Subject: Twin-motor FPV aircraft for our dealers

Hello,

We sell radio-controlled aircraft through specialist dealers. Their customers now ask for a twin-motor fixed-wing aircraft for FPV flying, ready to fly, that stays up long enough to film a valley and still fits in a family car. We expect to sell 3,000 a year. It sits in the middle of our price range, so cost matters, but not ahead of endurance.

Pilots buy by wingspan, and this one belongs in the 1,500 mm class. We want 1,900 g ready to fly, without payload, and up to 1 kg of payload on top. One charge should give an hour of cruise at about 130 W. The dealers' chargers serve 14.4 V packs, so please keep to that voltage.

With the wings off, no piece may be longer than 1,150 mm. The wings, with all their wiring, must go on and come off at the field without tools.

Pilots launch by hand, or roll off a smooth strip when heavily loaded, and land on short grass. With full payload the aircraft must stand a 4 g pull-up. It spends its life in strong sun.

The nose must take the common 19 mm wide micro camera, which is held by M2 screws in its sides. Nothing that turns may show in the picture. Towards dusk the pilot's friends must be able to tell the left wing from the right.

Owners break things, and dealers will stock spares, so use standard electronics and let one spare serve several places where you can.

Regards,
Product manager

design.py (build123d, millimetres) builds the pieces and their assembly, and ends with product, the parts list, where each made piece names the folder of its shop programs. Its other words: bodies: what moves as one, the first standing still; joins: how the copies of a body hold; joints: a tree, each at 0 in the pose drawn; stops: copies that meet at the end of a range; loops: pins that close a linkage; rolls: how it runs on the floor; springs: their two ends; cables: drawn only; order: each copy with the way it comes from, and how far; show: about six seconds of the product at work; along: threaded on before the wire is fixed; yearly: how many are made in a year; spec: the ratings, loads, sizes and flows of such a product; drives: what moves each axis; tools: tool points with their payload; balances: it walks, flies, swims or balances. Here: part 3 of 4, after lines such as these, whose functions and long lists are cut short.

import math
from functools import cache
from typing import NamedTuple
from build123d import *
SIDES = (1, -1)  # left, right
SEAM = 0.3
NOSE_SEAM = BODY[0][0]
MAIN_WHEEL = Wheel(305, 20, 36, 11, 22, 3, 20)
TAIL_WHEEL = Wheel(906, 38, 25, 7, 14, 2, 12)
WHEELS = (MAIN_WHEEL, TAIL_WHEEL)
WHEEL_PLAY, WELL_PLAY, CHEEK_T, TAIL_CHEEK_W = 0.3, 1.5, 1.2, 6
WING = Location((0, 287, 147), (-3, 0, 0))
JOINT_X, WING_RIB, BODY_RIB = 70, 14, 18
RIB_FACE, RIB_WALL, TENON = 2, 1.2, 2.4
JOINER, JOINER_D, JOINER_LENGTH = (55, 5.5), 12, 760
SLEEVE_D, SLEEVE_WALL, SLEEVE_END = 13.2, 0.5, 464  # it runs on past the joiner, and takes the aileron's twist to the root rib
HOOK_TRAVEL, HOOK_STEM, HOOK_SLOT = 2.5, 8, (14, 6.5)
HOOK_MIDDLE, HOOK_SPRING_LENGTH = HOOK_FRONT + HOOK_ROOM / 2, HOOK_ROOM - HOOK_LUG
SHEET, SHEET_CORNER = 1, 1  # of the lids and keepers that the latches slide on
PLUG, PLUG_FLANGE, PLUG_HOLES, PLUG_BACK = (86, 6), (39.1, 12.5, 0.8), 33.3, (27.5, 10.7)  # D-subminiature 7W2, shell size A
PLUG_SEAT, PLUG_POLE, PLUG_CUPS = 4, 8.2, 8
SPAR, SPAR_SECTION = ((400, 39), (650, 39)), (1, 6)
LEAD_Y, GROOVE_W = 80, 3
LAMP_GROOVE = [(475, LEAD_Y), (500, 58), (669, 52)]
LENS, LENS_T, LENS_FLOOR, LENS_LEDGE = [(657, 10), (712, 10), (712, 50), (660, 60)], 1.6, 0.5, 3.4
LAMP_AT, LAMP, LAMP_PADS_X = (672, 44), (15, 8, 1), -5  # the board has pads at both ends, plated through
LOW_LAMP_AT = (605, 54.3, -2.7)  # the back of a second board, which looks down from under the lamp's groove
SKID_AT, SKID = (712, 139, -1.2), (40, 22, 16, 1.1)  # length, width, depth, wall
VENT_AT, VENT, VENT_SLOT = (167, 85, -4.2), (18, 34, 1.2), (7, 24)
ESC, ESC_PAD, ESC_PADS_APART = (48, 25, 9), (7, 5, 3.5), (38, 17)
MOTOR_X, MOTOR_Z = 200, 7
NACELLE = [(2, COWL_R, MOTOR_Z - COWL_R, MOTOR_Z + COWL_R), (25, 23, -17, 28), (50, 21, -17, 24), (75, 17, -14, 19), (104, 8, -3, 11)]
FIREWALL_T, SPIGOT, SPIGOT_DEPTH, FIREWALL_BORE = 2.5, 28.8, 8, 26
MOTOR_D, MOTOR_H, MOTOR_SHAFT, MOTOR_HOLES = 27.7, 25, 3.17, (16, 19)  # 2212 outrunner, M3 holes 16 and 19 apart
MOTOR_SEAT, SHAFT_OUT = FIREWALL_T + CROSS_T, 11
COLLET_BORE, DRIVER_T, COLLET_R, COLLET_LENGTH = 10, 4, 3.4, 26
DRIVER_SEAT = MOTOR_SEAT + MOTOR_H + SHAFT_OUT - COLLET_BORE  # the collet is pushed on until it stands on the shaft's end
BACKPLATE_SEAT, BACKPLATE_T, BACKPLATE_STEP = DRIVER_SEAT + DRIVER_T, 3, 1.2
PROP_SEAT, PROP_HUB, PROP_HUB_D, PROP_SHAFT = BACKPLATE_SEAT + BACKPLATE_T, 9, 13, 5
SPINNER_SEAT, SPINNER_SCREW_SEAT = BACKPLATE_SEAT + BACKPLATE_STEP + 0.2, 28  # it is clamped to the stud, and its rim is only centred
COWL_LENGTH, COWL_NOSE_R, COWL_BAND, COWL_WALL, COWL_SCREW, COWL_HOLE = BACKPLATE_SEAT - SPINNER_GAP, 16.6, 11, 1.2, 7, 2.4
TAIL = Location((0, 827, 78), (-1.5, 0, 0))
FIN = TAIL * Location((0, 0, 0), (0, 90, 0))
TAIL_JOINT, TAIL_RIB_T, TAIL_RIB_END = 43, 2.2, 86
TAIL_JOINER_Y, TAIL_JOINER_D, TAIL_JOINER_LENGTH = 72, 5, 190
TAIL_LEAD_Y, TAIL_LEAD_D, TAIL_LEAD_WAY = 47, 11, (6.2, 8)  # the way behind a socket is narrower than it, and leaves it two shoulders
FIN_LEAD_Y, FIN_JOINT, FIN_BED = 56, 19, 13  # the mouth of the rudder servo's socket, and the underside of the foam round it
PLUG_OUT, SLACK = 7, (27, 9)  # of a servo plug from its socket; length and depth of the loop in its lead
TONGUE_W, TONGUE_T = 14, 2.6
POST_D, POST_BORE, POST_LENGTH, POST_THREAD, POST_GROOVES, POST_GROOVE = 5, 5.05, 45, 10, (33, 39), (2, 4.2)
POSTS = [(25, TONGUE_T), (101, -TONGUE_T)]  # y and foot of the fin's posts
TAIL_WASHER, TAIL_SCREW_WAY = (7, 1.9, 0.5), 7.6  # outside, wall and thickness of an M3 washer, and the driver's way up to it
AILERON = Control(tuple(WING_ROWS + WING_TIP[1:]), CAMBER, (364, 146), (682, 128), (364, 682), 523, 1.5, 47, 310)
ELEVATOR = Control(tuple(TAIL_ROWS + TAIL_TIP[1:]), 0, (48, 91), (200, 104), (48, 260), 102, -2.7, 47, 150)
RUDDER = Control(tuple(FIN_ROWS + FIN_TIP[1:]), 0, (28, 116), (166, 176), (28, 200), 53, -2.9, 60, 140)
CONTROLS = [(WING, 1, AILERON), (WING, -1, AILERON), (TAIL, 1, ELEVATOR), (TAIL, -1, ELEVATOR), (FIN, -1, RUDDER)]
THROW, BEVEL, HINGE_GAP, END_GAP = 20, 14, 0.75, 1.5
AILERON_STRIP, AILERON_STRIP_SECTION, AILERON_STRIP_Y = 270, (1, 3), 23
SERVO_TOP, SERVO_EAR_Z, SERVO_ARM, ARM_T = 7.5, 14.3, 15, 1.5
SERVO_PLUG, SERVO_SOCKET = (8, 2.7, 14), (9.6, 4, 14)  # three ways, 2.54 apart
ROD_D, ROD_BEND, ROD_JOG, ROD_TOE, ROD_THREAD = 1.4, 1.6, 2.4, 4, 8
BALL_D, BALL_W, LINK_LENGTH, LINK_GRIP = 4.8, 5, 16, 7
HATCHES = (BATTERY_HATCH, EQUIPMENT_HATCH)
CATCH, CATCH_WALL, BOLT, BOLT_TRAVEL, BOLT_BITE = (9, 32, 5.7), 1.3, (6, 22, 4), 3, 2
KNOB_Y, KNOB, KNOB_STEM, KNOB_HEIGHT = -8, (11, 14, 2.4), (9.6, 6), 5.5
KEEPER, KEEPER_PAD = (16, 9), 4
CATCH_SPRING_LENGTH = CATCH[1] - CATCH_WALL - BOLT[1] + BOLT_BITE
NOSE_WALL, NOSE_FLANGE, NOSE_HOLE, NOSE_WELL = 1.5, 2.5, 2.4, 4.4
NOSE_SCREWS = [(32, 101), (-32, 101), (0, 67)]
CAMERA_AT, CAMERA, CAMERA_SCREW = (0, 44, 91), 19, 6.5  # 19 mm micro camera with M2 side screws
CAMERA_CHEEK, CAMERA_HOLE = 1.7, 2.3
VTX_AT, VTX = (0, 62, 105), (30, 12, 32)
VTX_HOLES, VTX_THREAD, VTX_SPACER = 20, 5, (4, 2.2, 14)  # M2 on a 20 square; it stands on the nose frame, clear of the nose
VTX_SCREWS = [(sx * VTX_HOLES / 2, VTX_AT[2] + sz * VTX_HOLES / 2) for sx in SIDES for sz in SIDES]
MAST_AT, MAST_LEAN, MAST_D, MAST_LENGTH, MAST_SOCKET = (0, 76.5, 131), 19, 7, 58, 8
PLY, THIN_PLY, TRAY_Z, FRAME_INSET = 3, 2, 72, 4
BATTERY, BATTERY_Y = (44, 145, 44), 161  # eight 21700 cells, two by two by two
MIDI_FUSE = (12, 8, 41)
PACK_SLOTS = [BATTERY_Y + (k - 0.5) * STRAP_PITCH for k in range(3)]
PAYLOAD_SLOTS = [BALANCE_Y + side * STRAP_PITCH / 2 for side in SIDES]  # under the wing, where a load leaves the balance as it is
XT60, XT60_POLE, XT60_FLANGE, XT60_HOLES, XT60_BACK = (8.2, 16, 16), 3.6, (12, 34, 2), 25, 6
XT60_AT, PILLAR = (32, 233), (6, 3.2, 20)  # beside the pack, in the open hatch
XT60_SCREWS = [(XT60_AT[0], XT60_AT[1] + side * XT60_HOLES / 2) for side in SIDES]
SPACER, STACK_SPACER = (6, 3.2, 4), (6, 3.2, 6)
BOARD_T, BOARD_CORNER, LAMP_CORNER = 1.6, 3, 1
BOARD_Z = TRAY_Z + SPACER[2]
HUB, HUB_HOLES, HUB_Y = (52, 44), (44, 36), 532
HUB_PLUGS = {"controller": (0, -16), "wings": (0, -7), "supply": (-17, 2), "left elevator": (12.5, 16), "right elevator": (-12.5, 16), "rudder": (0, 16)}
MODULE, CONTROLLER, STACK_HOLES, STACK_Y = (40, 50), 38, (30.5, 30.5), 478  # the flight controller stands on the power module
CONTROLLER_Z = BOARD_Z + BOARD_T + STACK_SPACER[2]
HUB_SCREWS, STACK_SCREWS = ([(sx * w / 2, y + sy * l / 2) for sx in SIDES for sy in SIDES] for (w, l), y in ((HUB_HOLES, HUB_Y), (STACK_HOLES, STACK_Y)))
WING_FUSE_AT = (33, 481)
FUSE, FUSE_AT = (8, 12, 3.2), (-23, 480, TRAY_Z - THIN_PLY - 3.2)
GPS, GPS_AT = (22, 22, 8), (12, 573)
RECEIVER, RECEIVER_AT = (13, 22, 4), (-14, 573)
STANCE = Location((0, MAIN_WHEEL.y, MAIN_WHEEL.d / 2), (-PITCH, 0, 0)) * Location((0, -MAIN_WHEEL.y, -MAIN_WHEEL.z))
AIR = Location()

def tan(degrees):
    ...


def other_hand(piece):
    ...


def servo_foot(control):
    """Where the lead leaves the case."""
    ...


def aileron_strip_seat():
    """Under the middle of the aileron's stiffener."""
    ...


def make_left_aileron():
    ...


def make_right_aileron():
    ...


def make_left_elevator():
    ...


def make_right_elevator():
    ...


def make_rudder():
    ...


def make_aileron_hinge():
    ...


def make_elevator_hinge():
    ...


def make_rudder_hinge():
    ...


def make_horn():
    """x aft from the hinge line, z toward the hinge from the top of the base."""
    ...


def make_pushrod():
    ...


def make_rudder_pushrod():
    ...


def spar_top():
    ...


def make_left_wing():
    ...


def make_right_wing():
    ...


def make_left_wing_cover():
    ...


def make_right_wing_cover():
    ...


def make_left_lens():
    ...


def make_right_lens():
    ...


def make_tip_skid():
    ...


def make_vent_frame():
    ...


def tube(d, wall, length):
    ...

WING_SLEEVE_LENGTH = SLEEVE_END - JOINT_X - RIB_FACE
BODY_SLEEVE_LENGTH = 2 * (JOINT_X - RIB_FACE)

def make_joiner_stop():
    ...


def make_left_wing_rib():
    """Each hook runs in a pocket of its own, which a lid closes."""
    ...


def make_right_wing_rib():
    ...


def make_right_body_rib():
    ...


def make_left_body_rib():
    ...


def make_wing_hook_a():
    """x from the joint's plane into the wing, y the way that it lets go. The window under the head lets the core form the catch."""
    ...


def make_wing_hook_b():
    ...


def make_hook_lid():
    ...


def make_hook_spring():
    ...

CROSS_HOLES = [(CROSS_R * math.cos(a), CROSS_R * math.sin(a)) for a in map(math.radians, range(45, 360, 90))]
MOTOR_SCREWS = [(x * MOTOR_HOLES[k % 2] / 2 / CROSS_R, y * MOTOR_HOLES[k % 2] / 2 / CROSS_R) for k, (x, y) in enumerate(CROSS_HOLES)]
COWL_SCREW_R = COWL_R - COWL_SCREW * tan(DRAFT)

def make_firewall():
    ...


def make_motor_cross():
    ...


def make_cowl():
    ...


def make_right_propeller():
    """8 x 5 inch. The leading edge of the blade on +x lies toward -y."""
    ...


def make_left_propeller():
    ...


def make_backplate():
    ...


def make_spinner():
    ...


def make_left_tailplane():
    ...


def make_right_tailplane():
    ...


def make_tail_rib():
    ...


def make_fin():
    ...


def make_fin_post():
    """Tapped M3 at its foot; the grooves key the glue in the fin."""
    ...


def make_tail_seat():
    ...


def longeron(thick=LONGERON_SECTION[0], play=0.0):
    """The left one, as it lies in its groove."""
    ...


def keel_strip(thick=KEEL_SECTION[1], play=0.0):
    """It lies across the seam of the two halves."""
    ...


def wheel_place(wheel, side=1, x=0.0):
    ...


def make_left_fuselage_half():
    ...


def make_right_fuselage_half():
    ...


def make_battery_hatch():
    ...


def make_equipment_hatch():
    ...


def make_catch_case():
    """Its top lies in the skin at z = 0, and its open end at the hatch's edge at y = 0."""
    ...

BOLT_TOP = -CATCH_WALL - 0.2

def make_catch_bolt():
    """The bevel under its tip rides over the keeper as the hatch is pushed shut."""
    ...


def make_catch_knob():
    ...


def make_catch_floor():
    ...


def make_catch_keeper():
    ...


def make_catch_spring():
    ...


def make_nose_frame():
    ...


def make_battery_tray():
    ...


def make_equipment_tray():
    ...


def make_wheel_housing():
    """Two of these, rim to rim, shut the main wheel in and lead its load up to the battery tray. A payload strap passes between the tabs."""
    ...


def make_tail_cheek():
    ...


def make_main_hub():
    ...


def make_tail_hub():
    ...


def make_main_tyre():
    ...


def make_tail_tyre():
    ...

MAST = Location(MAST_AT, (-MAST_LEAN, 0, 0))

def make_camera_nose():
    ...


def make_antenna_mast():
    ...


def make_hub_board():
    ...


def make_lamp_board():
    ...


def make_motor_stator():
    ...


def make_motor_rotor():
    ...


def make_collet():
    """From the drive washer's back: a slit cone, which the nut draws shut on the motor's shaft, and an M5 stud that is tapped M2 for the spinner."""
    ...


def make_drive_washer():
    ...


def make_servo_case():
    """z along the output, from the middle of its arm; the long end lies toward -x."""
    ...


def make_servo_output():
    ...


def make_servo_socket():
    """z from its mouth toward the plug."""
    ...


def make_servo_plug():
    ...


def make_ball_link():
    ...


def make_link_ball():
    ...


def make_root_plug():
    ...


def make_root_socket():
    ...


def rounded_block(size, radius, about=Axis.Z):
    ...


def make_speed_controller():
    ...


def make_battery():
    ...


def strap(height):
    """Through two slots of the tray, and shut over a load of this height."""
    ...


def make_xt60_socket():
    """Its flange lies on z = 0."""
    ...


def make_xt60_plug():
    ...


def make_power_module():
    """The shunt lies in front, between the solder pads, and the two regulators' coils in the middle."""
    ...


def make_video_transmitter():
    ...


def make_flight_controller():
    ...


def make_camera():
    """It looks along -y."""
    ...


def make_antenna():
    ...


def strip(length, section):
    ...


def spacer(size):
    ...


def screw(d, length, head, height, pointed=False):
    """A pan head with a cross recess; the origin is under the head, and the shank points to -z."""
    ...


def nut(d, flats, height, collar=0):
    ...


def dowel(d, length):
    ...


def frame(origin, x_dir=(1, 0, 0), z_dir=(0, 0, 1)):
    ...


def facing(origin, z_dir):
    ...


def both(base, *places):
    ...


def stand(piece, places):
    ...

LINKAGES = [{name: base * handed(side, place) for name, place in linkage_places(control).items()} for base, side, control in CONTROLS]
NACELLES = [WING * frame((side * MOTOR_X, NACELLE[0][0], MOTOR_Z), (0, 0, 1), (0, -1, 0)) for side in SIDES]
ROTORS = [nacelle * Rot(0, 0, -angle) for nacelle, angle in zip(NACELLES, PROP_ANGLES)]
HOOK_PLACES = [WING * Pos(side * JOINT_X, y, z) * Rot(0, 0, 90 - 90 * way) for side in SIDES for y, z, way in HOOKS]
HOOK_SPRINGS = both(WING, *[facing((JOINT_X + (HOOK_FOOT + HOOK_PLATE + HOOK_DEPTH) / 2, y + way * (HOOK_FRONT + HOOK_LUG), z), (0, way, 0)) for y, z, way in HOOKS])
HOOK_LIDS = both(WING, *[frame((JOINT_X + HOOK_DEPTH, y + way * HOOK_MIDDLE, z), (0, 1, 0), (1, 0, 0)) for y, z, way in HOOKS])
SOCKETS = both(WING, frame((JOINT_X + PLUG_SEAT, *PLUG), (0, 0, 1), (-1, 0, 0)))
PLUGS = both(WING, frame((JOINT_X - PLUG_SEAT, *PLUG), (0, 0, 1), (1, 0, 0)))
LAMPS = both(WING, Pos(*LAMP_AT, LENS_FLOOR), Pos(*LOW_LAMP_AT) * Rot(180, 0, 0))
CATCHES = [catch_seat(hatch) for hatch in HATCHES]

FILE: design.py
CATCH_SPRINGS = [catch * facing((0, CATCH_WALL - CATCH[1], BOLT_TOP - BOLT[2] / 2), (0, 1, 0)) for catch in CATCHES]
POST_PLACES = [TAIL * Pos(0, y, foot) for y, foot in POSTS]
TAIL_SCREWS = [TAIL * facing((0, y, -TONGUE_T - PLY - TAIL_WASHER[2]), (0, 0, -1)) for y, _ in POSTS]
TAIL_PLUGS = both(TAIL, frame((TAIL_JOINT, TAIL_LEAD_Y, 0), (0, 1, 0), (1, 0, 0))) + [TAIL * frame((0, FIN_LEAD_Y, FIN_JOINT), (0, 1, 0))]
CAMERA_SCREWS = both(Pos(CAMERA_AT), *[facing((CAMERA / 2 + 0.15 + CAMERA_CHEEK, 0, rise * CAMERA_SCREW), (1, 0, 0)) for rise in SIDES])
COWL_SCREWS = [nacelle * facing((0, side * COWL_SCREW_R, COWL_SCREW), (0, side, 0)) for nacelle in NACELLES for side in SIDES]
NUT_SEAT = PROP_SEAT + PROP_HUB + 1
XT60_SEAT = Pos(*XT60_AT, TRAY_Z + PILLAR[2])
XT60_PLUG = XT60_SEAT * Pos(0, 0, XT60[2] - XT60_BACK)


def linkages(name):
    return [places[name] for places in LINKAGES]


def along(shafts, seat, points=((0, 0),), flip=0):
    return [shaft * Pos(x, y, seat) * Rot(flip, 0, 0) for shaft in shafts for x, y in points]


if __name__ == "__main__":
    short_screw = screw(2.2, 6.5, 4.2, 1.8, True)
    assembly = Compound(children=[
        STANCE * make_right_fuselage_half(),  # Right fuselage half-1
        STANCE * make_left_fuselage_half(),  # Left fuselage half-1
        STANCE * Pos(0, 0, TRAY_Z - PLY) * make_battery_tray(),  # Battery tray-1
        STANCE * Pos(0, 0, TRAY_Z - THIN_PLY) * make_equipment_tray(),  # Equipment tray-1
        STANCE * longeron(),  # Left longeron-1
        STANCE * other_hand(longeron()),  # Right longeron-1
        STANCE * keel_strip(),  # Keel strip-1
        STANCE * TAIL * Pos(0, 0, -TONGUE_T - PLY) * make_tail_seat(),  # Tail seat-1
        STANCE * Plane.XZ.offset(-NOSE_SEAM - PLY).location * make_nose_frame(),  # Nose frame-1
        STANCE * WING * facing((-BODY_SLEEVE_LENGTH / 2, *JOINER), (1, 0, 0)) * tube(SLEEVE_D, SLEEVE_WALL, BODY_SLEEVE_LENGTH),  # Body sleeve-1
        STANCE * WING * facing((-JOINER_LENGTH / 2, *JOINER), (1, 0, 0)) * tube(JOINER_D, 1, JOINER_LENGTH),  # Wing joiner-1
        STANCE * WING * Pos(JOINT_X, 0, 0) * make_left_body_rib(),  # Left body rib-1
        STANCE * WING * Pos(-JOINT_X, 0, 0) * make_right_body_rib(),  # Right body rib-1
        *stand(make_root_plug(), PLUGS),  # Root plug
        *stand(make_root_socket(), SOCKETS),  # Root socket
        *stand(short_screw, along(PLUGS + SOCKETS, PLUG_FLANGE[2], [(0, side * PLUG_HOLES / 2) for side in SIDES])),  # Connector screw

        *stand(make_wheel_housing(), [wheel_place(MAIN_WHEEL, side, MAIN_WHEEL.width / 2 + WHEEL_PLAY) for side in SIDES]),  # Main wheel housing
        STANCE * wheel_place(MAIN_WHEEL, 1, -MAIN_WHEEL.axle_length / 2) * dowel(MAIN_WHEEL.axle, MAIN_WHEEL.axle_length),  # Main axle-1
        STANCE * wheel_place(MAIN_WHEEL) * make_main_hub(),  # Main wheel hub-1
        STANCE * wheel_place(MAIN_WHEEL) * make_main_tyre(),  # Main tyre-1
        *stand(make_tail_cheek(), [wheel_place(TAIL_WHEEL, side, TAIL_WHEEL.width / 2 + WHEEL_PLAY) for side in SIDES]),  # Tail wheel cheek
        STANCE * wheel_place(TAIL_WHEEL, 1, -TAIL_WHEEL.axle_length / 2) * dowel(TAIL_WHEEL.axle, TAIL_WHEEL.axle_length),  # Tail axle-1
        STANCE * wheel_place(TAIL_WHEEL) * make_tail_hub(),  # Tail wheel hub-1
        STANCE * wheel_place(TAIL_WHEEL) * make_tail_tyre(),  # Tail tyre-1

        STANCE * make_battery_hatch(),  # Battery hatch-1
        STANCE * make_equipment_hatch(),  # Equipment hatch-1
        *stand(make_catch_case(), CATCHES),  # Catch case

        *stand(make_catch_bolt(), CATCHES),  # Catch bolt
        *stand(make_catch_knob(), along(CATCHES, 0, [(0, KNOB_Y)])),  # Catch knob
        *stand(make_catch_spring(), CATCH_SPRINGS),  # Catch spring
        *stand(make_catch_floor(), along(CATCHES, -CATCH[2] - SHEET, [(0, -CATCH[1] / 2)])),  # Catch floor
        *stand(make_catch_keeper(), along(CATCHES, -CATCH_WALL, [(0, SEAM + KEEPER[1] / 2)])),  # Catch keeper

        STANCE * make_camera_nose(),  # Camera nose-1
        STANCE * MAST * make_antenna_mast(),  # Antenna mast-1
        STANCE * MAST * Pos(0, 0, -MAST_SOCKET) * make_antenna(),  # Video antenna-1
        STANCE * Pos(CAMERA_AT) * make_camera(),  # Camera-1
        STANCE * Pos(VTX_AT) * make_video_transmitter(),  # Video transmitter-1
        *stand(spacer(VTX_SPACER), [facing((x, NOSE_SEAM, z), (0, -1, 0)) for x, z in VTX_SCREWS]),  # Transmitter spacer
        *stand(screw(2, 20, 4, 1.6), [facing((x, NOSE_SEAM + PLY, z), (0, 1, 0)) for x, z in VTX_SCREWS]),  # Transmitter screw
        *stand(screw(2, 5, 4, 1.6), CAMERA_SCREWS),  # Camera screw
        *stand(screw(2, 8, 4, 1.6), [facing((x, NOSE_SEAM - NOSE_FLANGE, z), (0, -1, 0)) for x, z in NOSE_SCREWS]),  # Nose screw
        *stand(nut(2, 4, 1.6), [facing((x, NOSE_SEAM + PLY, z), (0, 1, 0)) for x, z in NOSE_SCREWS]),  # Nose nut

        STANCE * Pos(0, BATTERY_Y, TRAY_Z) * make_battery(),  # Battery-1
        STANCE * Pos(MIDI_FUSE[0] / 2, BATTERY_Y + (BATTERY[1] + MIDI_FUSE[1]) / 2, TRAY_Z + (BATTERY[2] - MIDI_FUSE[2]) / 2) * rounded_block(MIDI_FUSE, 1),  # Battery fuse-1
        *stand(strap(BATTERY[2]), [Pos(0, y, TRAY_Z) for y in PACK_SLOTS[:2]]),  # Battery strap
        *stand(strap(0), [Pos(0, y, TRAY_Z) for y in PAYLOAD_SLOTS]),  # Payload strap
        STANCE * XT60_SEAT * make_xt60_socket(),  # Power socket-1
        *stand(spacer(PILLAR), along([AIR], TRAY_Z, XT60_SCREWS)),  # Socket pillar
        *stand(screw(3, 30, 5.6, 2.4), along([AIR], TRAY_Z + PILLAR[2] + XT60_FLANGE[2], XT60_SCREWS)),  # Socket screw, thread lock
        *stand(nut(3, 5.5, 2.4), along([AIR], TRAY_Z - PLY, XT60_SCREWS, 180)),  # Socket nut
        STANCE * XT60_PLUG * make_xt60_plug(),  # Battery plug-1
        STANCE * Pos(0, STACK_Y, BOARD_Z) * make_power_module(),  # Power module-1
        *stand(rounded_block((MIDI_FUSE[0], MIDI_FUSE[2], MIDI_FUSE[1]), 1, Axis.Y), both(AIR, Pos(*WING_FUSE_AT, TRAY_Z))),  # Wing fuse
        STANCE * Pos(FUSE_AT) * rounded_block(FUSE, 1, Axis.Y),  # Video fuse-1
        STANCE * Pos(0, HUB_Y, BOARD_Z) * make_hub_board(),  # Servo hub board-1
        STANCE * Pos(0, STACK_Y, CONTROLLER_Z) * make_flight_controller(),  # Flight controller-1
        *stand(spacer(SPACER), along([AIR], TRAY_Z, HUB_SCREWS + STACK_SCREWS)),  # Board spacer
        *stand(spacer(STACK_SPACER), along([AIR], BOARD_Z + BOARD_T, STACK_SCREWS)),  # Stack spacer
        *stand(screw(3, 12, 5.6, 2.4), along([AIR], BOARD_Z + BOARD_T, HUB_SCREWS)),  # Board screw, thread lock
        *stand(screw(3, 20, 5.6, 2.4), along([AIR], CONTROLLER_Z + BOARD_T, STACK_SCREWS)),  # Stack screw, thread lock
        *stand(nut(3, 5.5, 2.4), along([AIR], TRAY_Z - THIN_PLY, HUB_SCREWS + STACK_SCREWS, 180)),  # Board nut
        STANCE * Pos(*GPS_AT, TRAY_Z) * rounded_block(GPS, 2),  # Satellite receiver-1
        STANCE * Pos(*RECEIVER_AT, TRAY_Z) * rounded_block(RECEIVER, 1),  # Radio receiver-1

        STANCE * WING * make_left_wing(),  # Left wing-1
        STANCE * WING * make_right_wing(),  # Right wing-1
        STANCE * WING * make_left_wing_cover(),  # Left wing cover-1
        STANCE * WING * make_right_wing_cover(),  # Right wing cover-1
        STANCE * WING * make_left_aileron(),  # Left aileron-1
        STANCE * WING * make_right_aileron(),  # Right aileron-1
        STANCE * WING * make_left_lens(),  # Left lens-1
        STANCE * WING * make_right_lens(),  # Right lens-1
        *stand(make_lamp_board(), LAMPS[:2]),  # Red lamp board
        *stand(make_lamp_board(), LAMPS[2:]),  # Green lamp board
        STANCE * WING * Pos(JOINT_X, 0, 0) * make_left_wing_rib(),  # Left wing rib-1
        STANCE * WING * Pos(-JOINT_X, 0, 0) * make_right_wing_rib(),  # Right wing rib-1
        *stand(make_wing_hook_a(), [HOOK_PLACES[0], HOOK_PLACES[3]]),  # Wing hook A
        *stand(make_wing_hook_b(), [HOOK_PLACES[1], HOOK_PLACES[2]]),  # Wing hook B
        *stand(make_hook_spring(), HOOK_SPRINGS),  # Hook spring
        *stand(make_hook_lid(), HOOK_LIDS),  # Hook lid
        *stand(tube(SLEEVE_D, SLEEVE_WALL, WING_SLEEVE_LENGTH), both(WING, facing((JOINT_X + RIB_FACE, *JOINER), (1, 0, 0)))),  # Wing sleeve
        *stand(make_joiner_stop(), both(WING, facing((JOINER_LENGTH / 2 + SEAM, *JOINER), (1, 0, 0)))),  # Joiner stop
        *stand(strip(math.dist(*SPAR), SPAR_SECTION), both(WING, Pos((SPAR[0][0] + SPAR[1][0]) / 2, SPAR[0][1], spar_top() - SPAR_SECTION[1]))),  # Wing spar
        *stand(strip(AILERON_STRIP, AILERON_STRIP_SECTION), both(WING, aileron_strip_seat())),  # Aileron stiffener
        *stand(make_tip_skid(), both(WING, frame(SKID_AT, (0, 1, 0)))),  # Tip skid
        *stand(make_vent_frame(), both(WING, Pos(VENT_AT))),  # Vent frame
        *stand(make_speed_controller(), both(WING, Pos(*VENT_AT[:2], ESC_PAD[2]))),  # Speed controller

        *stand(make_firewall(), NACELLES),  # Firewall
        *stand(make_motor_cross(), along(NACELLES, FIREWALL_T)),  # Motor cross
        *stand(make_motor_stator(), along(NACELLES, MOTOR_SEAT)),  # Motor stator
        *stand(make_motor_rotor(), along(ROTORS, MOTOR_SEAT)),  # Motor rotor
        *stand(screw(3, 5, 5.6, 2.4), along(NACELLES, FIREWALL_T, MOTOR_SCREWS, 180)),  # Motor screw, thread lock
        *stand(screw(2.2, 9.5, 4.2, 1.8, True), along(NACELLES, MOTOR_SEAT, CROSS_HOLES)),  # Cross screw
        *stand(make_cowl(), NACELLES),  # Cowl
        *stand(short_screw, COWL_SCREWS),  # Cowl screw
        *stand(make_collet(), along(ROTORS, DRIVER_SEAT)),  # Collet
        *stand(make_drive_washer(), along(ROTORS, DRIVER_SEAT)),  # Drive washer
        *stand(make_backplate(), along(ROTORS, BACKPLATE_SEAT)),  # Spinner backplate
        STANCE * ROTORS[0] * Pos(0, 0, PROP_SEAT) * make_left_propeller(),  # Left propeller-1
        STANCE * ROTORS[1] * Pos(0, 0, PROP_SEAT) * make_right_propeller(),  # Right propeller-1
        *stand(tube(10, 2.35, 1), along(ROTORS, PROP_SEAT + PROP_HUB)),  # Propeller washer
        STANCE * ROTORS[0] * Pos(0, 0, NUT_SEAT) * nut(5, 8, 4.7),  # Left propeller nut-1
        STANCE * ROTORS[1] * Pos(0, 0, NUT_SEAT) * nut(5, 8, 4.7),  # Right propeller nut-1
        *stand(make_spinner(), along(ROTORS, SPINNER_SEAT)),  # Spinner
        *stand(screw(2, 12, 4, 1.6), along(ROTORS, SPINNER_SEAT + SPINNER_SCREW_SEAT)),  # Spinner screw

        STANCE * TAIL * make_left_tailplane(),  # Left tailplane-1
        STANCE * TAIL * make_right_tailplane(),  # Right tailplane-1
        STANCE * TAIL * make_left_elevator(),  # Left elevator-1
        STANCE * TAIL * make_right_elevator(),  # Right elevator-1
        *stand(make_tail_rib(), [TAIL, TAIL * Rot(0, 180, 0)]),  # Tail rib
        STANCE * TAIL * facing((-TAIL_JOINER_LENGTH / 2, TAIL_JOINER_Y, 0), (1, 0, 0)) * tube(TAIL_JOINER_D, 1, TAIL_JOINER_LENGTH),  # Tail joiner-1
        STANCE * FIN * make_fin(),  # Fin-1
        STANCE * FIN * make_rudder(),  # Rudder-1
        *stand(make_fin_post(), POST_PLACES),  # Fin post
        *stand(make_servo_socket(), TAIL_PLUGS),  # Servo socket
        *stand(make_servo_plug(), TAIL_PLUGS),  # Servo plug
        *stand(tube(*TAIL_WASHER), along(TAIL_SCREWS, -TAIL_WASHER[2])),  # Tail washer
        STANCE * TAIL_SCREWS[0] * screw(3, 16, 5.6, 2.4),  # Front tail screw-1
        STANCE * TAIL_SCREWS[1] * screw(3, 10, 5.6, 2.4),  # Rear tail screw-1

        *stand(make_aileron_hinge(), linkages("tape")[:2]),  # Aileron hinge
        *stand(make_elevator_hinge(), linkages("tape")[2:4]),  # Elevator hinge
        *stand(make_rudder_hinge(), linkages("tape")[4:]),  # Rudder hinge
        *stand(make_servo_case(), linkages("case")),  # Servo case
        *stand(make_servo_output(), linkages("arm")),  # Servo arm
        *stand(make_horn(), linkages("horn")),  # Control horn
        *stand(make_pushrod(), linkages("rod")[:4]),  # Pushrod
        *stand(make_rudder_pushrod(), linkages("rod")[4:]),  # Rudder pushrod
        *stand(make_ball_link(), linkages("link")),  # Ball link
        *stand(make_link_ball(), linkages("link")),  # Link ball
        *stand(screw(2, 10, 4, 1.6), linkages("screw")),  # Link screw
        *stand(nut(2, 4, 1.6, 0.6), linkages("nut")),  # Link nut
    ])


# ---------------------------------------------------------------- product

def spot(place, *point):
    return [round(v, 3) for v in (STANCE * place * Pos(*(point or (0, 0, 0)))).position]


def way(place, *vector):
    return [round(v, 5) for v in (STANCE * place * Pos(*vector)).position - (STANCE * place).position]


def copies(name, *numbers):
    return [f"{name}-{n}" for n in numbers]


def put(names, place=None, vector=(0, 0, 1), travel=30):
    step = {"put": [names] if isinstance(names, str) else names}
    return {**step, "from": way(place, *vector), "travel": travel} if place else step


def made(name, material, finish, **more):
    return {name: {"folder": name.lower().replace(" ", "_"), "material": material, "finish": finish, **more}}


def bought(name, what, material, finish, grams, *threads):
    listed = [{"male": male, "d": d, "pitch": pitch, "from": list(start), "to": list(end)} for male, d, pitch, start, end in threads]
    return {name: {"bought": what, "material": material, "finish": finish, "grams": grams, **({"threads": listed} if listed else {})}}


FOAM = "foam"
GREY, BLUE, YELLOW, PALE, SILVER, BLACK = "#7d8288 plastic", "#1f66d6 plastic", "#f0a810 plastic", "#aab2b6 plastic", "#9aa0a8 plastic", "#1c1c1e plastic"
MOTOR = "brushless outrunner motor 2212, 1400 KV, 14.8 V 400 W, shaft 3.17"
HOBBY_SERVO = "hobby servo 9 g class, metal gears, with potentiometer, 5 V, 0.2 N m"
ADAPTER = "collet propeller adapter 3.17 to M5, from a pair with right-hand thread (left side) and left-hand thread (right side)"  # so that drag tightens both nuts
LINK = "nylon ball link 4.8 with brass ball"
HANDS = ("Left", "Right")
SURFACES = ["left aileron", "right aileron", "left elevator", "right elevator", "rudder"]
PANELS = ["Left wing-1", "Right wing-1", "Left tailplane-1", "Right tailplane-1", "Fin-1"]
CARRIERS = ["left wing", "right wing", "fuselage", "fuselage", "fuselage"]
TAPES = copies("Aileron hinge", 1, 2) + copies("Elevator hinge", 1, 2) + ["Rudder hinge-1"]
RODS = copies("Pushrod", 1, 2, 3, 4) + ["Rudder pushrod-1"]
HOOK_COPIES = ["Wing hook A-1", "Wing hook B-1", "Wing hook B-2", "Wing hook A-2"]
HOOK_BODIES = [f"{hand.lower()} {end} hook" for hand in HANDS for end in ("front", "rear")]
BOLT_BODIES = ["battery hatch bolt", "equipment hatch bolt"]
HALVES = [f"{hand} fuselage half-1" for hand in HANDS]
SERVO_THROW, SERVO_SPEED, MOTOR_SPEED = 30, 500, 16000 * 6

pieces = {}
for hand in HANDS:
    pieces |= made(f"{hand} fuselage half", FOAM, GREY) | made(f"{hand} wing", FOAM, BLUE) | made(f"{hand} wing cover", FOAM, GREY) | made(f"{hand} aileron", FOAM, GREY)
    pieces |= made(f"{hand} tailplane", FOAM, BLUE) | made(f"{hand} elevator", FOAM, BLUE) | made(f"{hand} lens", "PC", "clear") | made(f"{hand} propeller", "PA6-GF30", BLACK)
    pieces |= made(f"{hand} wing rib", "ASA", PALE) | made(f"{hand} body rib", "ASA", PALE)
for name, material, finish in [
        ("Battery hatch", FOAM, GREY), ("Equipment hatch", FOAM, GREY), ("Fin", FOAM, YELLOW), ("Rudder", FOAM, YELLOW), ("Joiner stop", FOAM, GREY), ("Camera nose", "ASA", YELLOW), ("Antenna mast", "PA12", YELLOW),
        ("Battery tray", "plywood", "birch"), ("Equipment tray", "plywood", "birch"), ("Tail seat", "plywood", "birch"), ("Nose frame", "plywood", "birch"),
        ("Wing hook A", "PA6", PALE), ("Wing hook B", "PA6", PALE), ("Hook lid", "ASA", PALE), ("Hook spring", "stainless steel 304", "stainless steel"),
        ("Catch case", "ASA", PALE), ("Catch bolt", "PA6", PALE), ("Catch knob", "ASA", PALE), ("Catch floor", "ASA", PALE), ("Catch keeper", "ASA", PALE), ("Catch spring", "stainless steel 304", "stainless steel"),
        ("Main wheel housing", "ASA", PALE), ("Tail wheel cheek", "ASA", PALE), ("Main wheel hub", "PA6", BLACK), ("Tail wheel hub", "PA6", BLACK), ("Main tyre", "rubber EPDM", "black rubber"), ("Tail tyre", "rubber EPDM", "black rubber"),
        ("Tip skid", "ASA", PALE), ("Vent frame", "ASA", PALE), ("Firewall", "PA6-GF30", BLACK), ("Motor cross", "aluminium 6061-T6", "aluminium"), ("Cowl", "ASA", SILVER), ("Spinner", "ASA", SILVER), ("Spinner backplate", "PA6-GF30", SILVER),
        ("Tail rib", "ASA", PALE), ("Control horn", "PA6", "#dfe3e4 plastic"), ("Servo hub board", "FR4", "green"), ("Red lamp board", "FR4", "white"), ("Green lamp board", "FR4", "white")]:
    pieces |= made(name, material, finish)
for name in ("Aileron hinge", "Elevator hinge", "Rudder hinge"):
    pieces |= made(name, "PET", {"A": GREY, "E": BLUE, "R": YELLOW}[name[0]], flexible=True)
for name, control in (("Pushrod", AILERON), ("Rudder pushrod", RUDDER)):
    tip = control.rod - LINK_LENGTH + LINK_GRIP
    pieces |= made(name, "steel C45", "zinc steel", threads=[{"male": True, "d": 1.6, "pitch": 0.35, "from": [tip - ROD_THREAD, 0, ROD_JOG], "to": [tip, 0, ROD_JOG]}])
pieces |= made("Fin post", "aluminium 6061-T6", "aluminium", threads=[{"male": False, "d": 3, "pitch": 0.5, "from": [0, 0, 0], "to": [0, 0, POST_THREAD]}])
PATCH = " with nylon locking patch"  # liquid thread lock would craze the ASA beside these screws
WET_LOCK = " with plastic-safe thread lock"  # the propeller nut runs free until its collet grips, and is locked once this has set
for name, size in [("Connector screw", "TAPPING 2.2x6.5"), ("Cowl screw", "TAPPING 2.2x6.5"), ("Cross screw", "TAPPING 2.2x9.5"), ("Nose screw", "ISO7045 M2x8" + PATCH), ("Nose nut", "ISO4032 M2"),
                   ("Board screw, thread lock", "ISO7045 M3x12"), ("Stack screw, thread lock", "ISO7045 M3x20"), ("Board nut", "ISO4032 M3"), ("Socket screw, thread lock", "ISO7045 M3x30"), ("Socket nut", "ISO4032 M3"),
                   ("Transmitter screw", "ISO7045 M2x20" + PATCH), ("Motor screw, thread lock", "ISO7045 M3x5"), ("Camera screw", "ISO7045 M2x5" + PATCH),
                   ("Spinner screw", "ISO7045 M2x12" + PATCH), ("Front tail screw", "ISO7045 M3x16" + PATCH), ("Rear tail screw", "ISO7045 M3x10" + PATCH), ("Tail washer", "ISO7089 M3"),
                   ("Link screw", "ISO7045 M2x10"), ("Link nut", "ISO10511 M2"), ("Left propeller nut", "ISO4032 M5" + WET_LOCK), ("Right propeller nut", "ISO4032 M5" + WET_LOCK + ", left-hand thread"), ("Propeller washer", "ISO7089 M5"), ("Main axle", "ISO2338 3x20"), ("Tail axle", "ISO2338 2x12")]:
    pieces[name] = {"bought": size}
for entry in [
        bought("Motor stator", MOTOR, "aluminium, copper on silicon steel", "copper", 29, *[(False, 3, 0.5, (x, y, 0), (x, y, 4)) for x, y in MOTOR_SCREWS]),
        bought("Motor rotor", MOTOR, "aluminium and steel", "#8c2a24 paint", 22),
        bought("Collet", ADAPTER, "aluminium", "aluminium", 1.5, (True, 5, 0.8, (0, 0, COLLET_LENGTH - 14), (0, 0, COLLET_LENGTH)), (False, 2, 0.4, (0, 0, COLLET_LENGTH), (0, 0, COLLET_LENGTH - 10))),
        bought("Drive washer", ADAPTER, "aluminium", "aluminium", 1.3),
        bought("Speed controller", "brushless speed controller 40 A, 2 to 4 cells, with current limit set to 27 A, low-voltage cut-off and 5 V 5 A switching regulator", "circuit board in shrink sleeve", BLACK, 34),
        bought("Servo case", HOBBY_SERVO, "PA6", BLACK, 10.5), bought("Servo arm", HOBBY_SERVO, "PA6", "white plastic", 1),
        bought("Ball link", LINK, "PA6", "white plastic", 0.2, (False, 1.6, 0.35, (-LINK_LENGTH, 0, 0), (LINK_GRIP + 2 - LINK_LENGTH, 0, 0))), bought("Link ball", LINK, "brass", "brass", 0.4),
        bought("Root plug", "D-subminiature plug 7W2, power contacts 40 A", "steel and PBT", "nickel", 8), bought("Root socket", "D-subminiature socket 7W2, power contacts 40 A", "steel and PBT", "nickel", 8),
        bought("Servo plug", "servo plug, 3 ways, 3 A", "PBT and brass", BLACK, 0.4), bought("Servo socket", "servo extension socket, 3 ways, 3 A", "PBT and brass", BLACK, 0.5),
        bought("Battery fuse", "MIDI fuse 60 A 32 V", "copper in shrink sleeve", BLACK, 5), bought("Wing fuse", "MIDI fuse 40 A 32 V", "copper in shrink sleeve", BLACK, 5),
        bought("Video fuse", "resettable fuse 2 A 30 V", "polymer in shrink sleeve", YELLOW, 0.5),
        bought("Power module", "power module 2 to 6 cells, 90 A, with current and voltage sensor and switching regulators 5 V 5 A and 5 V 2 A, holes 30.5", "FR4", BLACK, 12),
        bought("Wing sleeve", "glass-fibre tube 13.2 x 12.2 x 392, braided at 45 degrees", "glass fibre", BLACK, 14), bought("Body sleeve", "glass-fibre tube 13.2 x 12.2 x 136, braided at 45 degrees", "glass fibre", BLACK, 4.9),
        *[bought(f"{hand} longeron", "carbon strip 3 x 1 x 563", "carbon fibre", BLACK, 2.6) for hand in HANDS], bought("Keel strip", "carbon strip 6 x 1 x 505", "carbon fibre", BLACK, 4.7),
        bought("Wing joiner", "carbon tube 12 x 10 x 760", "carbon fibre", BLACK, 40), bought("Tail joiner", "carbon tube 5 x 3 x 190", "carbon fibre", BLACK, 3.6),
        bought("Wing spar", "carbon strip 6 x 1 x 250", "carbon fibre", BLACK, 2.3), bought("Aileron stiffener", "carbon strip 3 x 1 x 270", "carbon fibre", BLACK, 1.2),
        bought("Battery", "lithium-ion battery pack 4S2P 21700, 14.4 V 10 Ah, 60 A, with balance lead", "cells in shrink sleeve", "#2b3f8f plastic", 580),
        *[bought(name, "hook and loop strap 20 x 220", "fabric", "black fabric", 3) for name in ("Battery strap", "Payload strap")],
        bought("Power socket", "XT60 panel socket with flange, 60 A", "PA6 and brass", YELLOW, 5), bought("Battery plug", "XT60 plug, 60 A", "PA6 and brass", YELLOW, 4),
        bought("Flight controller", "flight controller with gyros, accelerometers and barometer, inputs for pack voltage and current, 5 V, holes 30.5", "FR4", BLACK, 11),
        bought("Satellite receiver", "GPS receiver with compass, 5 V", "ceramic and FR4", "#c9a890 plastic", 8), bought("Radio receiver", "2.4 GHz radio receiver, 8 channels, 5 V", "FR4", BLACK, 2),
        *[bought(name, "nylon spacer {} x {} x {}".format(*size), "PA6", "white plastic", grams)
          for name, size, grams in (("Board spacer", SPACER, 0.1), ("Stack spacer", STACK_SPACER, 0.14), ("Socket pillar", PILLAR, 0.46), ("Transmitter spacer", VTX_SPACER, 0.14))],
        bought("Camera", "FPV micro camera 19 mm, 5 V", "ABS and glass", BLACK, 8, *[(False, 2, 0.4, (side * CAMERA / 2, 0, rise * CAMERA_SCREW), (side * (CAMERA / 2 - 4), 0, rise * CAMERA_SCREW)) for side in SIDES for rise in SIDES]),
        bought("Video transmitter", "digital video transmitter 5.8 GHz, 7 to 25 V, 6 W, with low-power standby and thermal cut-back", "aluminium", "#e4e8ec paint", 20,
               *[(False, 2, 0.4, (x, VTX[1] / 2, z - VTX_AT[2]), (x, VTX[1] / 2 - VTX_THREAD, z - VTX_AT[2])) for x, z in VTX_SCREWS]),
        bought("Video antenna", "sleeve dipole antenna 5.8 GHz", "copper in PVC", BLACK, 2)]:
    pieces |= entry

bodies = {"fuselage": []}
joints, joins, loops, springs, drives, stops = [], [], [], [], [], []


def glue(piece, *others):
    """On the foam, a contact adhesive over polyolefin primer; between hard pieces, cyanoacrylate or epoxy."""
    joins.extend([piece, other, "glue"] for other in others)


def hinge_joint(name, on, place, side=1, **more):
    joints.append({"name": name, "type": "hinge", "on": on, "moves": name, "at": spot(place), "axis": way(place, 0, 0, side), **more})


def coil(copy, place, length, moving_at_start, fixed, moving):
    ends = (moving, fixed) if moving_at_start else (fixed, moving)
    springs.append({"copy": copy, "from": [ends[0], spot(place)], "to": [ends[1], spot(place, 0, 0, length)]})


def control_steps(k):
    """Surface, hinge, servo and rod go onto their panel."""
    n, places, base = k + 1, LINKAGES[k], CONTROLS[k][0]
    surface = f"{SURFACES[k].capitalize()}-1"
    fittings = [put(f"Aileron stiffener-{n}", base, (0, 0, -1), 15)] if k < 2 else []
    return [{"group": SURFACES[k], "steps": [put(surface), *fittings, put(f"Control horn-{n}", places["horn"], (0, 0, -1), 15)]}, put(f"@{SURFACES[k]}", base, (0, 1, 0), 90),
            put(TAPES[k], places["tape"], travel=15), put([f"Servo case-{n}", f"Servo arm-{n}"], places["arm"], (1, 0, 0), 30), {"put": [RODS[k]], "in_place": "threaded"},  # the Z-bend is hooked in
            put([f"Ball link-{n}", f"Link ball-{n}"], places["link"], (1, 0, 0), 12),  # screwed along the rod, beside the horn, until the surface stands at neutral
            put(f"Link screw-{n}", places["screw"], travel=15), put(f"Link nut-{n}", places["nut"], travel=10)]


def connector_steps(connector_copy, place, first):
    return [put(connector_copy, place, travel=25), put(copies("Connector screw", first, first + 1), place, travel=20)]


def wing_steps(k):
    n, side, hand, nacelle = k + 1, SIDES[k], HANDS[k], NACELLES[k]
    up, down, two, four = (0, 0, 1), (0, 0, -1), (2 * k + 1, 2 * k + 2), range(4 * k + 1, 4 * k + 5)
    lamp = ("Red lamp board", "Green lamp board")[k]
    return [put(f"{hand} wing-1"), {"group": f"{hand} sleeve", "steps": [put(f"Wing sleeve-{n}"), put(f"Joiner stop-{n}", WING, (side, 0, 0), 90)]}, put(f"@{hand} sleeve", WING, down, 40),
            put([f"Wing spar-{n}", f"Tip skid-{n}"], WING, down, 40), put(f"{lamp}-1", WING, up, 25), put(f"{lamp}-2", WING, down, 25), put(f"{hand} lens-1", WING, up, 25), *control_steps(k),
            {"group": f"{hand} root", "steps": [put(f"{hand} wing rib-1"), *[put(names, WING, (side, 0, 0), 25) for names in (HOOK_COPIES[2 * k:2 * k + 2], copies("Hook spring", *two), copies("Hook lid", *two))]]},
            put(f"@{hand} root", WING, (-side, 0, 0), 30), *connector_steps(f"Root socket-{n}", SOCKETS[k], 2 * k + 5),
            put(f"Speed controller-{n}", WING, down, 40),  # it is wired and tried in the open wing, with its phase leads laid out through the nacelle
            {"group": f"{hand} cover", "steps": [put(f"{hand} wing cover-1"), put(f"Vent frame-{n}", WING, down, 20)]}, put(f"@{hand} cover", WING, down, 50),
            put(f"Firewall-{n}", nacelle, travel=20),
            {"group": f"{hand} motor", "steps": [put([f"Motor stator-{n}", f"Motor rotor-{n}"]), put(f"Motor cross-{n}", nacelle, down, 10), put(copies("Motor screw, thread lock", *four), nacelle, down, 10)]},
            put(f"@{hand} motor", nacelle, travel=20), put(copies("Cross screw", *four), nacelle, travel=50), put(f"Cowl-{n}", nacelle, travel=50),
            *[put(f"Cowl screw-{i + 1}", COWL_SCREWS[i], travel=10) for i in (2 * k, 2 * k + 1)], put([f"Collet-{n}", f"Drive washer-{n}"], nacelle, travel=20),
            *[put(name, nacelle, travel=35) for name in (f"Spinner backplate-{n}", f"{hand} propeller-1", f"Propeller washer-{n}", f"{hand} propeller nut-1", f"Spinner-{n}", f"Spinner screw-{n}")]]


def flat(steps):
    return [name for step in steps for name in (flat(step["steps"]) if "group" in step else step["put"]) if name[0] != "@"]


for k, (side, hand) in enumerate(zip(SIDES, HANDS)):
    n, wing_body, propeller_body = k + 1, f"{hand.lower()} wing", f"{hand.lower()} propeller"
    bodies[wing_body] = flat(wing_steps(k))
    joints.append({"name": wing_body, "type": "slide", "on": "fuselage", "moves": wing_body, "at": spot(WING, side * JOINT_X, *JOINER), "axis": way(WING, side, 0, 0), "range": [0, JOINER_LENGTH / 2 - JOINT_X + 10],
                   "comes_out": True, "after": {name: HOOK_TRAVEL for name in HOOK_BODIES[2 * k:2 * k + 2]}, "holds_by": [HOOK_COPIES[2 * k], f"{hand} body rib-1"]})  # the rear hook holds it too
    bodies[propeller_body] = [f"{name}-{n}" for name in ("Motor rotor", "Collet", "Drive washer", "Spinner backplate", "Propeller washer", "Spinner", "Spinner screw")] + [f"{hand} {name}-1" for name in ("propeller nut", "propeller")]
    joins.append([f"Collet-{n}", f"Motor rotor-{n}", "clamp"])  # the propeller nut draws the slit collet into the drive washer's cone, which shuts it on the shaft
    hinge_joint(propeller_body, wing_body, NACELLES[k] * Pos(0, 0, MOTOR_SEAT + MOTOR_H / 2))
    drives.append({"joint": propeller_body, "by": [f"Motor stator-{n}", f"Motor rotor-{n}"], "rated": 0.13, "peak": 0.2, "speed": MOTOR_SPEED})
    glue(f"{hand} wing-1", f"{hand} wing cover-1", f"{hand} wing rib-1", f"{hand} lens-1", f"Wing sleeve-{n}", f"Wing spar-{n}", f"Tip skid-{n}", f"Firewall-{n}", *copies(("Red lamp board", "Green lamp board")[k], 1, 2))
    glue(f"{hand} wing cover-1", f"Vent frame-{n}", f"Wing sleeve-{n}")
    glue(f"{hand} aileron-1", f"Aileron stiffener-{n}")
    glue(f"Wing sleeve-{n}", f"Joiner stop-{n}")
    glue(f"{hand} wing rib-1", f"Wing sleeve-{n}", *copies("Hook lid", 2 * k + 1, 2 * k + 2))
    glue(f"{hand} body rib-1", "Body sleeve-1")
    glue(f"{hand} tailplane-1", f"Tail rib-{n}")
    glue(HALVES[k], f"Servo socket-{n}", "Servo socket-3", f"{hand} longeron-1", "Keel strip-1")
    glue(HALVES[k], f"{hand} body rib-1", "Body sleeve-1", "Battery tray-1", "Equipment tray-1", "Tail seat-1", "Nose frame-1", f"Main wheel housing-{n}", f"Tail wheel cheek-{n}", *copies("Catch keeper", 1, 2))

for k, (name, copy) in enumerate(zip(HOOK_BODIES, HOOK_COPIES)):
    carrier = CARRIERS[k // 2]
    bodies[name] = [copy]
    joints.append({"name": name, "type": "slide", "on": carrier, "moves": name, "at": spot(HOOK_SPRINGS[k]), "axis": way(HOOK_SPRINGS[k], 0, 0, 1), "range": [0, HOOK_TRAVEL]})
    coil(f"Hook spring-{k + 1}", HOOK_SPRINGS[k], HOOK_SPRING_LENGTH, True, carrier, name)
    stops += [{"joint": name, "at": at, "between": [copy, f"{HANDS[k // 2]} wing rib-1"]} for at in (0, HOOK_TRAVEL)]

for k, name in enumerate(BOLT_BODIES):
    n = k + 1
    bodies[name] = [f"Catch bolt-{n}", f"Catch knob-{n}"]
    joints.append({"name": name, "type": "slide", "on": "fuselage", "moves": name, "at": spot(CATCHES[k], 0, KNOB_Y, BOLT_TOP), "axis": way(CATCHES[k], 0, -1, 0), "range": [0, BOLT_TRAVEL]})
    coil(f"Catch spring-{n}", CATCH_SPRINGS[k], CATCH_SPRING_LENGTH, False, "fuselage", name)
    stops += [{"joint": name, "at": at, "between": [f"Catch bolt-{n}", f"Catch case-{n}"]} for at in (0, BOLT_TRAVEL)]
    glue(f"Catch bolt-{n}", f"Catch knob-{n}")
    glue(("Battery hatch-1", "Equipment hatch-1")[k], f"Catch case-{n}", f"Catch floor-{n}")
    glue(f"Catch case-{n}", f"Catch floor-{n}")

for k, (name, places) in enumerate(zip(SURFACES, LINKAGES)):
    n, side, surface, arm, rod = k + 1, CONTROLS[k][1], f"{name.capitalize()}-1", f"{name} servo", f"{name} rod"
    bodies[name] = [surface, f"Control horn-{n}", f"Link ball-{n}", f"Link screw-{n}", f"Link nut-{n}"] + [f"Aileron stiffener-{n}"] * (k < 2)
    bodies[arm], bodies[rod] = [f"Servo arm-{n}"], [RODS[k], f"Ball link-{n}"]
    hinge_joint(arm, CARRIERS[k], places["arm"] * Pos(0, 0, 2.5 - SERVO_TOP), side, range=[-SERVO_THROW, SERVO_THROW])
    hinge_joint(rod, arm, places["rod"], side)
    hinge_joint(name, CARRIERS[k], places["hinge"], side, range=[-THROW - 5, THROW + 5], flexes=TAPES[k])  # the hinge has 5 degrees to spare beyond the throw
    loops.append({"between": [rod, name], "type": "ball", "at": spot(places["link"]), "axis": way(places["link"], 0, 0, 1)})
    drives.append({"joint": arm, "by": [f"Servo case-{n}", f"Servo arm-{n}"], "rated": 0.07, "peak": 0.2, "speed": SERVO_SPEED})
    glue(PANELS[k], f"Servo case-{n}", TAPES[k])
    glue(surface, f"Control horn-{n}", TAPES[k])

for name, wheel in zip(("Main", "Tail"), WHEELS):
    bodies[f"{name.lower()} wheel"] = [f"{name} wheel hub-1", f"{name} tyre-1"]
    hinge_joint(f"{name.lower()} wheel", "fuselage", wheel_place(wheel))
    glue(f"{name} wheel hub-1", f"{name} tyre-1")

for name in ("left wing", "right wing"):
    bodies[name] = [copy for copy in bodies[name] if not any(copy in others for other, others in bodies.items() if other != name)]

glue(*HALVES)
glue("Main wheel housing-2", "Main wheel housing-1", "Main axle-1")
glue("Tail wheel cheek-2", "Tail axle-1")

glue("Fin-1", *copies("Fin post", 1, 2))
glue("Tail seat-1", *copies("Tail washer", 1, 2))
glue("Camera nose-1", "Antenna mast-1")
glue("Antenna mast-1", "Video antenna-1")
glue("Nose frame-1", *copies("Nose nut", 1, 2, 3))
glue("Battery-1", "Battery fuse-1")  # taped
glue("Battery tray-1", *copies("Main wheel housing", 1, 2), *copies("Socket nut", 1, 2))
glue("Equipment tray-1", *copies("Board nut", *range(1, 9)))
glue("Equipment tray-1", "Satellite receiver-1", "Radio receiver-1", "Video fuse-1", *copies("Wing fuse", 1, 2))  # on foam tape
joins += [[plug, socket, "press"] for plug, socket in [("Battery plug-1", "Power socket-1"), *zip(copies("Servo plug", 1, 2, 3), copies("Servo socket", 1, 2, 3))]]  # held by sprung contacts, and pulled out by hand
joins += [[band, held, "tie"] for band in copies("Battery strap", 1, 2) for held in ("Battery-1", "Battery tray-1")]  # closed by hook and loop
joins += [[band, "Battery tray-1", "tie"] for band in copies("Payload strap", 1, 2)]

LEFT, UP, DOWN, AHEAD, AFT = (1, 0, 0), (0, 0, 1), (0, 0, -1), (0, -1, 0), (0, 1, 0)
FOUR, EIGHT = range(1, 5), range(1, 9)


def wheel_steps(name, holder):
    return [put(f"{name} axle-1", AIR, LEFT), {"group": f"{name} wheel", "steps": [put(f"{name} wheel hub-1"), put(f"{name} tyre-1", AIR, LEFT, 15)]}, put(f"@{name} wheel", AIR, LEFT), put(f"{holder}-1", AIR, LEFT)]


order = [
    put(HALVES[1]), put(["Right longeron-1", "Keel strip-1", "Tail wheel cheek-2"], AIR, LEFT, 60), *wheel_steps("Tail", "Tail wheel cheek"),
    {"group": "battery tray", "steps": [put("Battery tray-1"), put(copies("Socket nut", 1, 2), AIR, DOWN, 10), put(copies("Socket pillar", 1, 2), AIR, UP, 10), put("Power socket-1", AIR, UP, 20),
                                        put(copies("Socket screw, thread lock", 1, 2), AIR, UP, 35), {"put": copies("Payload strap", 1, 2), "in_place": "threaded"},
                                        {"group": "main gear", "steps": [put("Main wheel housing-2"), *wheel_steps("Main", "Main wheel housing")]}, put("@main gear", AIR, DOWN, 15)]},
    put("@battery tray", AIR, LEFT, 60),
    {"group": "equipment", "steps": [put("Equipment tray-1"), put([*copies("Board nut", *EIGHT), "Video fuse-1"], AIR, DOWN, 10), put(copies("Board spacer", *EIGHT), AIR, UP, 10),
                                     put(["Servo hub board-1", "Power module-1"], AIR, UP, 10), put(copies("Stack spacer", *FOUR), AIR, UP, 10), put("Flight controller-1", AIR, UP, 10),
                                     put(copies("Board screw, thread lock", *FOUR) + copies("Stack screw, thread lock", *FOUR), AIR, UP, 25),
                                     put(["Satellite receiver-1", "Radio receiver-1", *copies("Wing fuse", 1, 2)], AIR, UP, 15)]}, put("@equipment", AIR, LEFT, 60),
    {"group": "tail seat", "steps": [put("Tail seat-1"), put(copies("Tail washer", 1, 2), TAIL, DOWN, 10)]}, put("@tail seat", AIR, LEFT, 40),
    put(["Body sleeve-1", "Servo socket-3"], AIR, LEFT, 80),
    {"group": "left half", "steps": [put(HALVES[0]), put("Left longeron-1", AIR, (-1, 0, 0), 60)]}, put("@left half", AIR, LEFT, 90),
    *[put(f"Servo socket-{k + 1}", TAIL_PLUGS[k], travel=20) for k in (0, 1)],
    {"group": "nose frame", "steps": [put("Nose frame-1"), put(copies("Nose nut", 1, 2, 3), AIR, AFT, 10), put(copies("Transmitter spacer", *FOUR), AIR, AHEAD, 10), put("Video transmitter-1", AIR, AHEAD, 10),
                                      put(copies("Transmitter screw", *FOUR), AIR, AFT, 25)]}, put("@nose frame", AIR, AHEAD, 15),
    *[step for k, hand in enumerate(HANDS) for step in ({"group": f"{hand} body rib", "steps": [put(f"{hand} body rib-1"), *connector_steps(f"Root plug-{k + 1}", PLUGS[k], 2 * k + 1)]}, put(f"@{hand} body rib", AIR, (SIDES[k], 0, 0)))],
    {"group": "nose", "steps": [put("Camera nose-1"), put("Camera-1", AIR, AFT, 60), *[put(f"Camera screw-{i + 1}", place, travel=30) for i, place in enumerate(CAMERA_SCREWS)],
                                {"group": "mast", "steps": [put("Antenna mast-1"), put("Video antenna-1", MAST, DOWN, 65)]}, put("@mast", MAST, UP, 20)]},
    put("@nose", AIR, AHEAD, 40), put(copies("Nose screw", 1, 2, 3), AIR, AHEAD, 60),
    put("Tail joiner-1", AIR, LEFT, 150),
    *[put(f"Servo plug-{k + 1}", place, travel=12) for k, place in enumerate(TAIL_PLUGS)],  # by hand and in plain view, each on the slack of its servo's lead
    *[step for k, hand in enumerate(HANDS) for step in ({"group": f"{hand} tail", "steps": [put(PANELS[k + 2]), put(f"Tail rib-{k + 1}", AIR, (-SIDES[k], 0, 0), 15), *control_steps(k + 2)]},
                                                        put(f"@{hand} tail", AIR, (SIDES[k], 0, 0), 70))],
    {"group": "fin", "steps": [put("Fin-1"), put(copies("Fin post", 1, 2), TAIL, DOWN, 40), *control_steps(4)]},
    put("@fin", TAIL, UP, 50), put(["Front tail screw-1", "Rear tail screw-1"], TAIL, DOWN, 50),
    {"group": "pack", "steps": [put("Battery-1"), put("Battery fuse-1", AIR, AFT, 10)]}, {"put": ["@pack"], "path": [way(AIR, 0, 16, 0), way(AIR, 0, 0, 110)]}, {"put": copies("Battery strap", 1, 2), "in_place": "threaded"},
    put("Battery plug-1", AIR, UP, 40),
]
for k, (name, hatch) in enumerate(zip(("Battery hatch", "Equipment hatch"), HATCHES)):
    n = k + 1
    order += [{"group": f"catch {n}", "steps": [put(f"Catch case-{n}"), *[put(f"Catch {part}-{n}", CATCHES[k], DOWN, 12) for part in ("bolt", "spring", "floor")], put(f"Catch knob-{n}", CATCHES[k], UP, 10)]},
              {"group": name, "steps": [put(f"{name}-1"), put(f"@catch {n}", CATCHES[k], UP, 15)]},
              {"put": [f"@{name}"], "turn": {"at": spot(hatch.seat, 0, 0, 12), "axis": way(AIR, 1, 0, 0), "angle": 18}, "path": [way(hatch.seat, 0, 10, 5), way(hatch.seat, 0, 0, 60)]},
              put(f"Catch keeper-{n}", CATCHES[k], UP, 15)]  # glued last, with the shut hatch as its gauge
order.append(put("Wing joiner-1", AIR, LEFT, 470))
for k, (hand, body) in enumerate(zip(HANDS, ("fuselage", "fuselage with left wing"))):
    hooks = {HOOK_COPIES[i]: way(HOOK_SPRINGS[i], 0, 0, HOOK_TRAVEL) for i in (2 * k, 2 * k + 1)}
    order = [*wing_steps(k), {"group": body, "steps": order}, {**put(f"@{body}", AIR, (-SIDES[k], 0, 0), 330), "aside": hooks}]

RED, LEAD = "#c0281e plastic", "#5a3a22 plastic"
BEND = 3.3  # a cable's bend radius in diameters
BOARD_TOP, LOOM_Z, UNDER_TRAY = BOARD_Z + BOARD_T, 104, 63
VIDEO_LANE, VIDEO_PITCH = -14, 3  # the transmitter's three leads, side by side under the trays
PACK_LOOP = 50  # slack under the hatch, so that the plug reaches its socket wherever the pack is strapped
NOSE_LOOP = 25  # slack in the leads of camera and antenna, which are plugged in with the nose held off


def cable(d, finish, body, corners):
    """Straight runs between the corners, with round bends."""
    points = [Vector(*corner) for corner in corners]
    through = [(points[0], points[1] - points[0])]
    for a, b, c in zip(points, points[1:], points[2:]):
        before, after = (b - a).normalized(), (c - b).normalized()
        reach = max(BEND * d * tan(before.get_angle(after) / 2), d)
        through += [(b - before * reach, before), (b + after * reach, after)]
    through.append((points[-1], points[-1] - points[-2]))
    return {"d": d, "finish": finish, "through": [[body, spot(AIR, *point), way(AIR, *heading.normalized())] for point, heading in through]}


def on(place, side, *points):
    return [tuple((place * Pos(side * x, y, z)).position) for x, y, z in points]


def from_hub(plug, height=LOOM_Z, aside=0):
    x, y = HUB_PLUGS[plug]
    return [(x + aside, HUB_Y + y, BOARD_TOP), (x + aside, HUB_Y + y, height)]


def pigtail(joint, y, control):
    """From a tail plug, through a loop, to its servo."""
    start, end = joint + PLUG_OUT, joint + SLACK[0] - 6
    return [(start, y, 0), (start + 5, y, 0), (start + 5, y - SLACK[1], 0), (end, y - SLACK[1], 0), (end, y, 0), (servo_foot(control).X + 0.5, y, 0)]


def wing_cables(side, body):
    root, (y, z), middle = JOINT_X + PLUG_SEAT + PLUG_CUPS, PLUG, ESC_PAD[2] + ESC[2] / 2
    inlet, outlet, behind = VENT_AT[0] - ESC[0] / 2, VENT_AT[0] + ESC[0] / 2, VENT_AT[1] + ESC[1] / 2 + 6
    runs = [(3, colour, [(root, y + pole * PLUG_POLE, z), (root + 16, y + pole * PLUG_POLE, z), (inlet - 16, VENT_AT[1] + pole * 6, middle), (inlet, VENT_AT[1] + pole * 6, middle)]) for pole, colour in zip(SIDES, (RED, BLACK))]
    runs.append((1.2, "white plastic", [(root, y + 1.4, z + 1.4), (inlet, y + 1.4, z + 1.4)]))
    for phase, colour in zip((-1, 0, 1), (RED, YELLOW, BLACK)):
        x, start, winding = MOTOR_X + 2.7 * phase, VENT_AT[1] + 6 * phase, MOTOR_Z - 9.3
        runs.append((2.6, colour, [(outlet, start, middle), (x + 3, start, middle), (x + 3, 64, -4.8), (x + 3, 46, -4.8), (x, 30, -4.8), (x, 14, winding), (x, NACELLE[0][0] - MOTOR_SEAT - 5.5, winding)]))

    def past_controller(shift):
        return [(root, y + 2 * shift, z - 1.4), (root + 8, y + 2 * shift, z - 1.4), (root + 22, y + 2 * shift, 1.4), (inlet - 18 - shift, behind + shift, 1.4), (outlet + 24, behind + shift, 1.4), (outlet + 54, LEAD_Y + shift, 1.4)]

    branch, bend, lamp = LAMP_GROOVE
    runs.append((1.2, LEAD, [*past_controller(1.4), (servo_foot(AILERON).X - 0.9, LEAD_Y + 1.4, 1.4)]))
    low_x, low_y, low_z = LOW_LAMP_AT
    runs.append((1, RED, [*past_controller(0), (*branch, 1.4), (*bend, -2.2), (low_x + LAMP_PADS_X, low_y, low_z + 0.5)]))
    runs.append((1, RED, [(low_x - LAMP_PADS_X, low_y, low_z + 0.5), (lamp[0] - 9, lamp[1], -2.2), (LAMP_AT[0] + LAMP_PADS_X, lamp[1], 2), (LAMP_AT[0] + LAMP_PADS_X, LAMP_AT[1], LENS_FLOOR + LAMP[2] + 0.5)]))
    return [cable(d, colour, body, on(WING, side, *corners)) for d, colour, corners in runs]


def body_cables(side, hand):
    """The leads to a wing run under the roof, above the payload."""
    root, (y, z), front = JOINT_X - PLUG_SEAT - PLUG_CUPS, PLUG, STACK_Y - MODULE[1] / 2
    (fuse_x, fuse_y), fuse_z, fuse_end = WING_FUSE_AT, TRAY_Z + MIDI_FUSE[1] / 2, MIDI_FUSE[2] / 2

    def to_root(x, pole):
        return on(WING, side, (x, 140, z), (x, y + pole * PLUG_POLE, z), (root, y + pole * PLUG_POLE, z))

    runs = [(3, RED, on(AIR, side, (MODULE[0] / 2 - 3, fuse_y + 19, BOARD_TOP + 1.5), (fuse_x - MIDI_FUSE[0] / 2, fuse_y + 19, BOARD_TOP + 1.5))),
            (3, RED, [*on(AIR, side, (fuse_x, fuse_y - fuse_end, fuse_z), (fuse_x, front - 14, fuse_z)), *to_root(26, 1)]),
            (3, BLACK, [*on(AIR, side, (16, front + 4, BOARD_TOP + 1.5), (16, front - 14, BOARD_TOP + 1.5)), *to_root(17, -1)]),
            (1.2, LEAD, [*from_hub("wings", aside=5 * side), *on(AIR, side, (24, 505, LOOM_Z), (21.5, 436, LOOM_Z)), *to_root(21.5, 0)]),
            (1.2, LEAD, [*from_hub(f"{hand} elevator"), *on(TAIL, side, (7, -40, 7), (7, 30, 7), (9, TAIL_LEAD_Y, 0), (TAIL_JOINT - SERVO_SOCKET[2], TAIL_LEAD_Y, 0))]),
            (1.2, LEAD, on(TAIL, side, *pigtail(TAIL_JOINT, TAIL_LEAD_Y, ELEVATOR)))]
    return [cable(d, colour, "fuselage", corners) for d, colour, corners in runs]
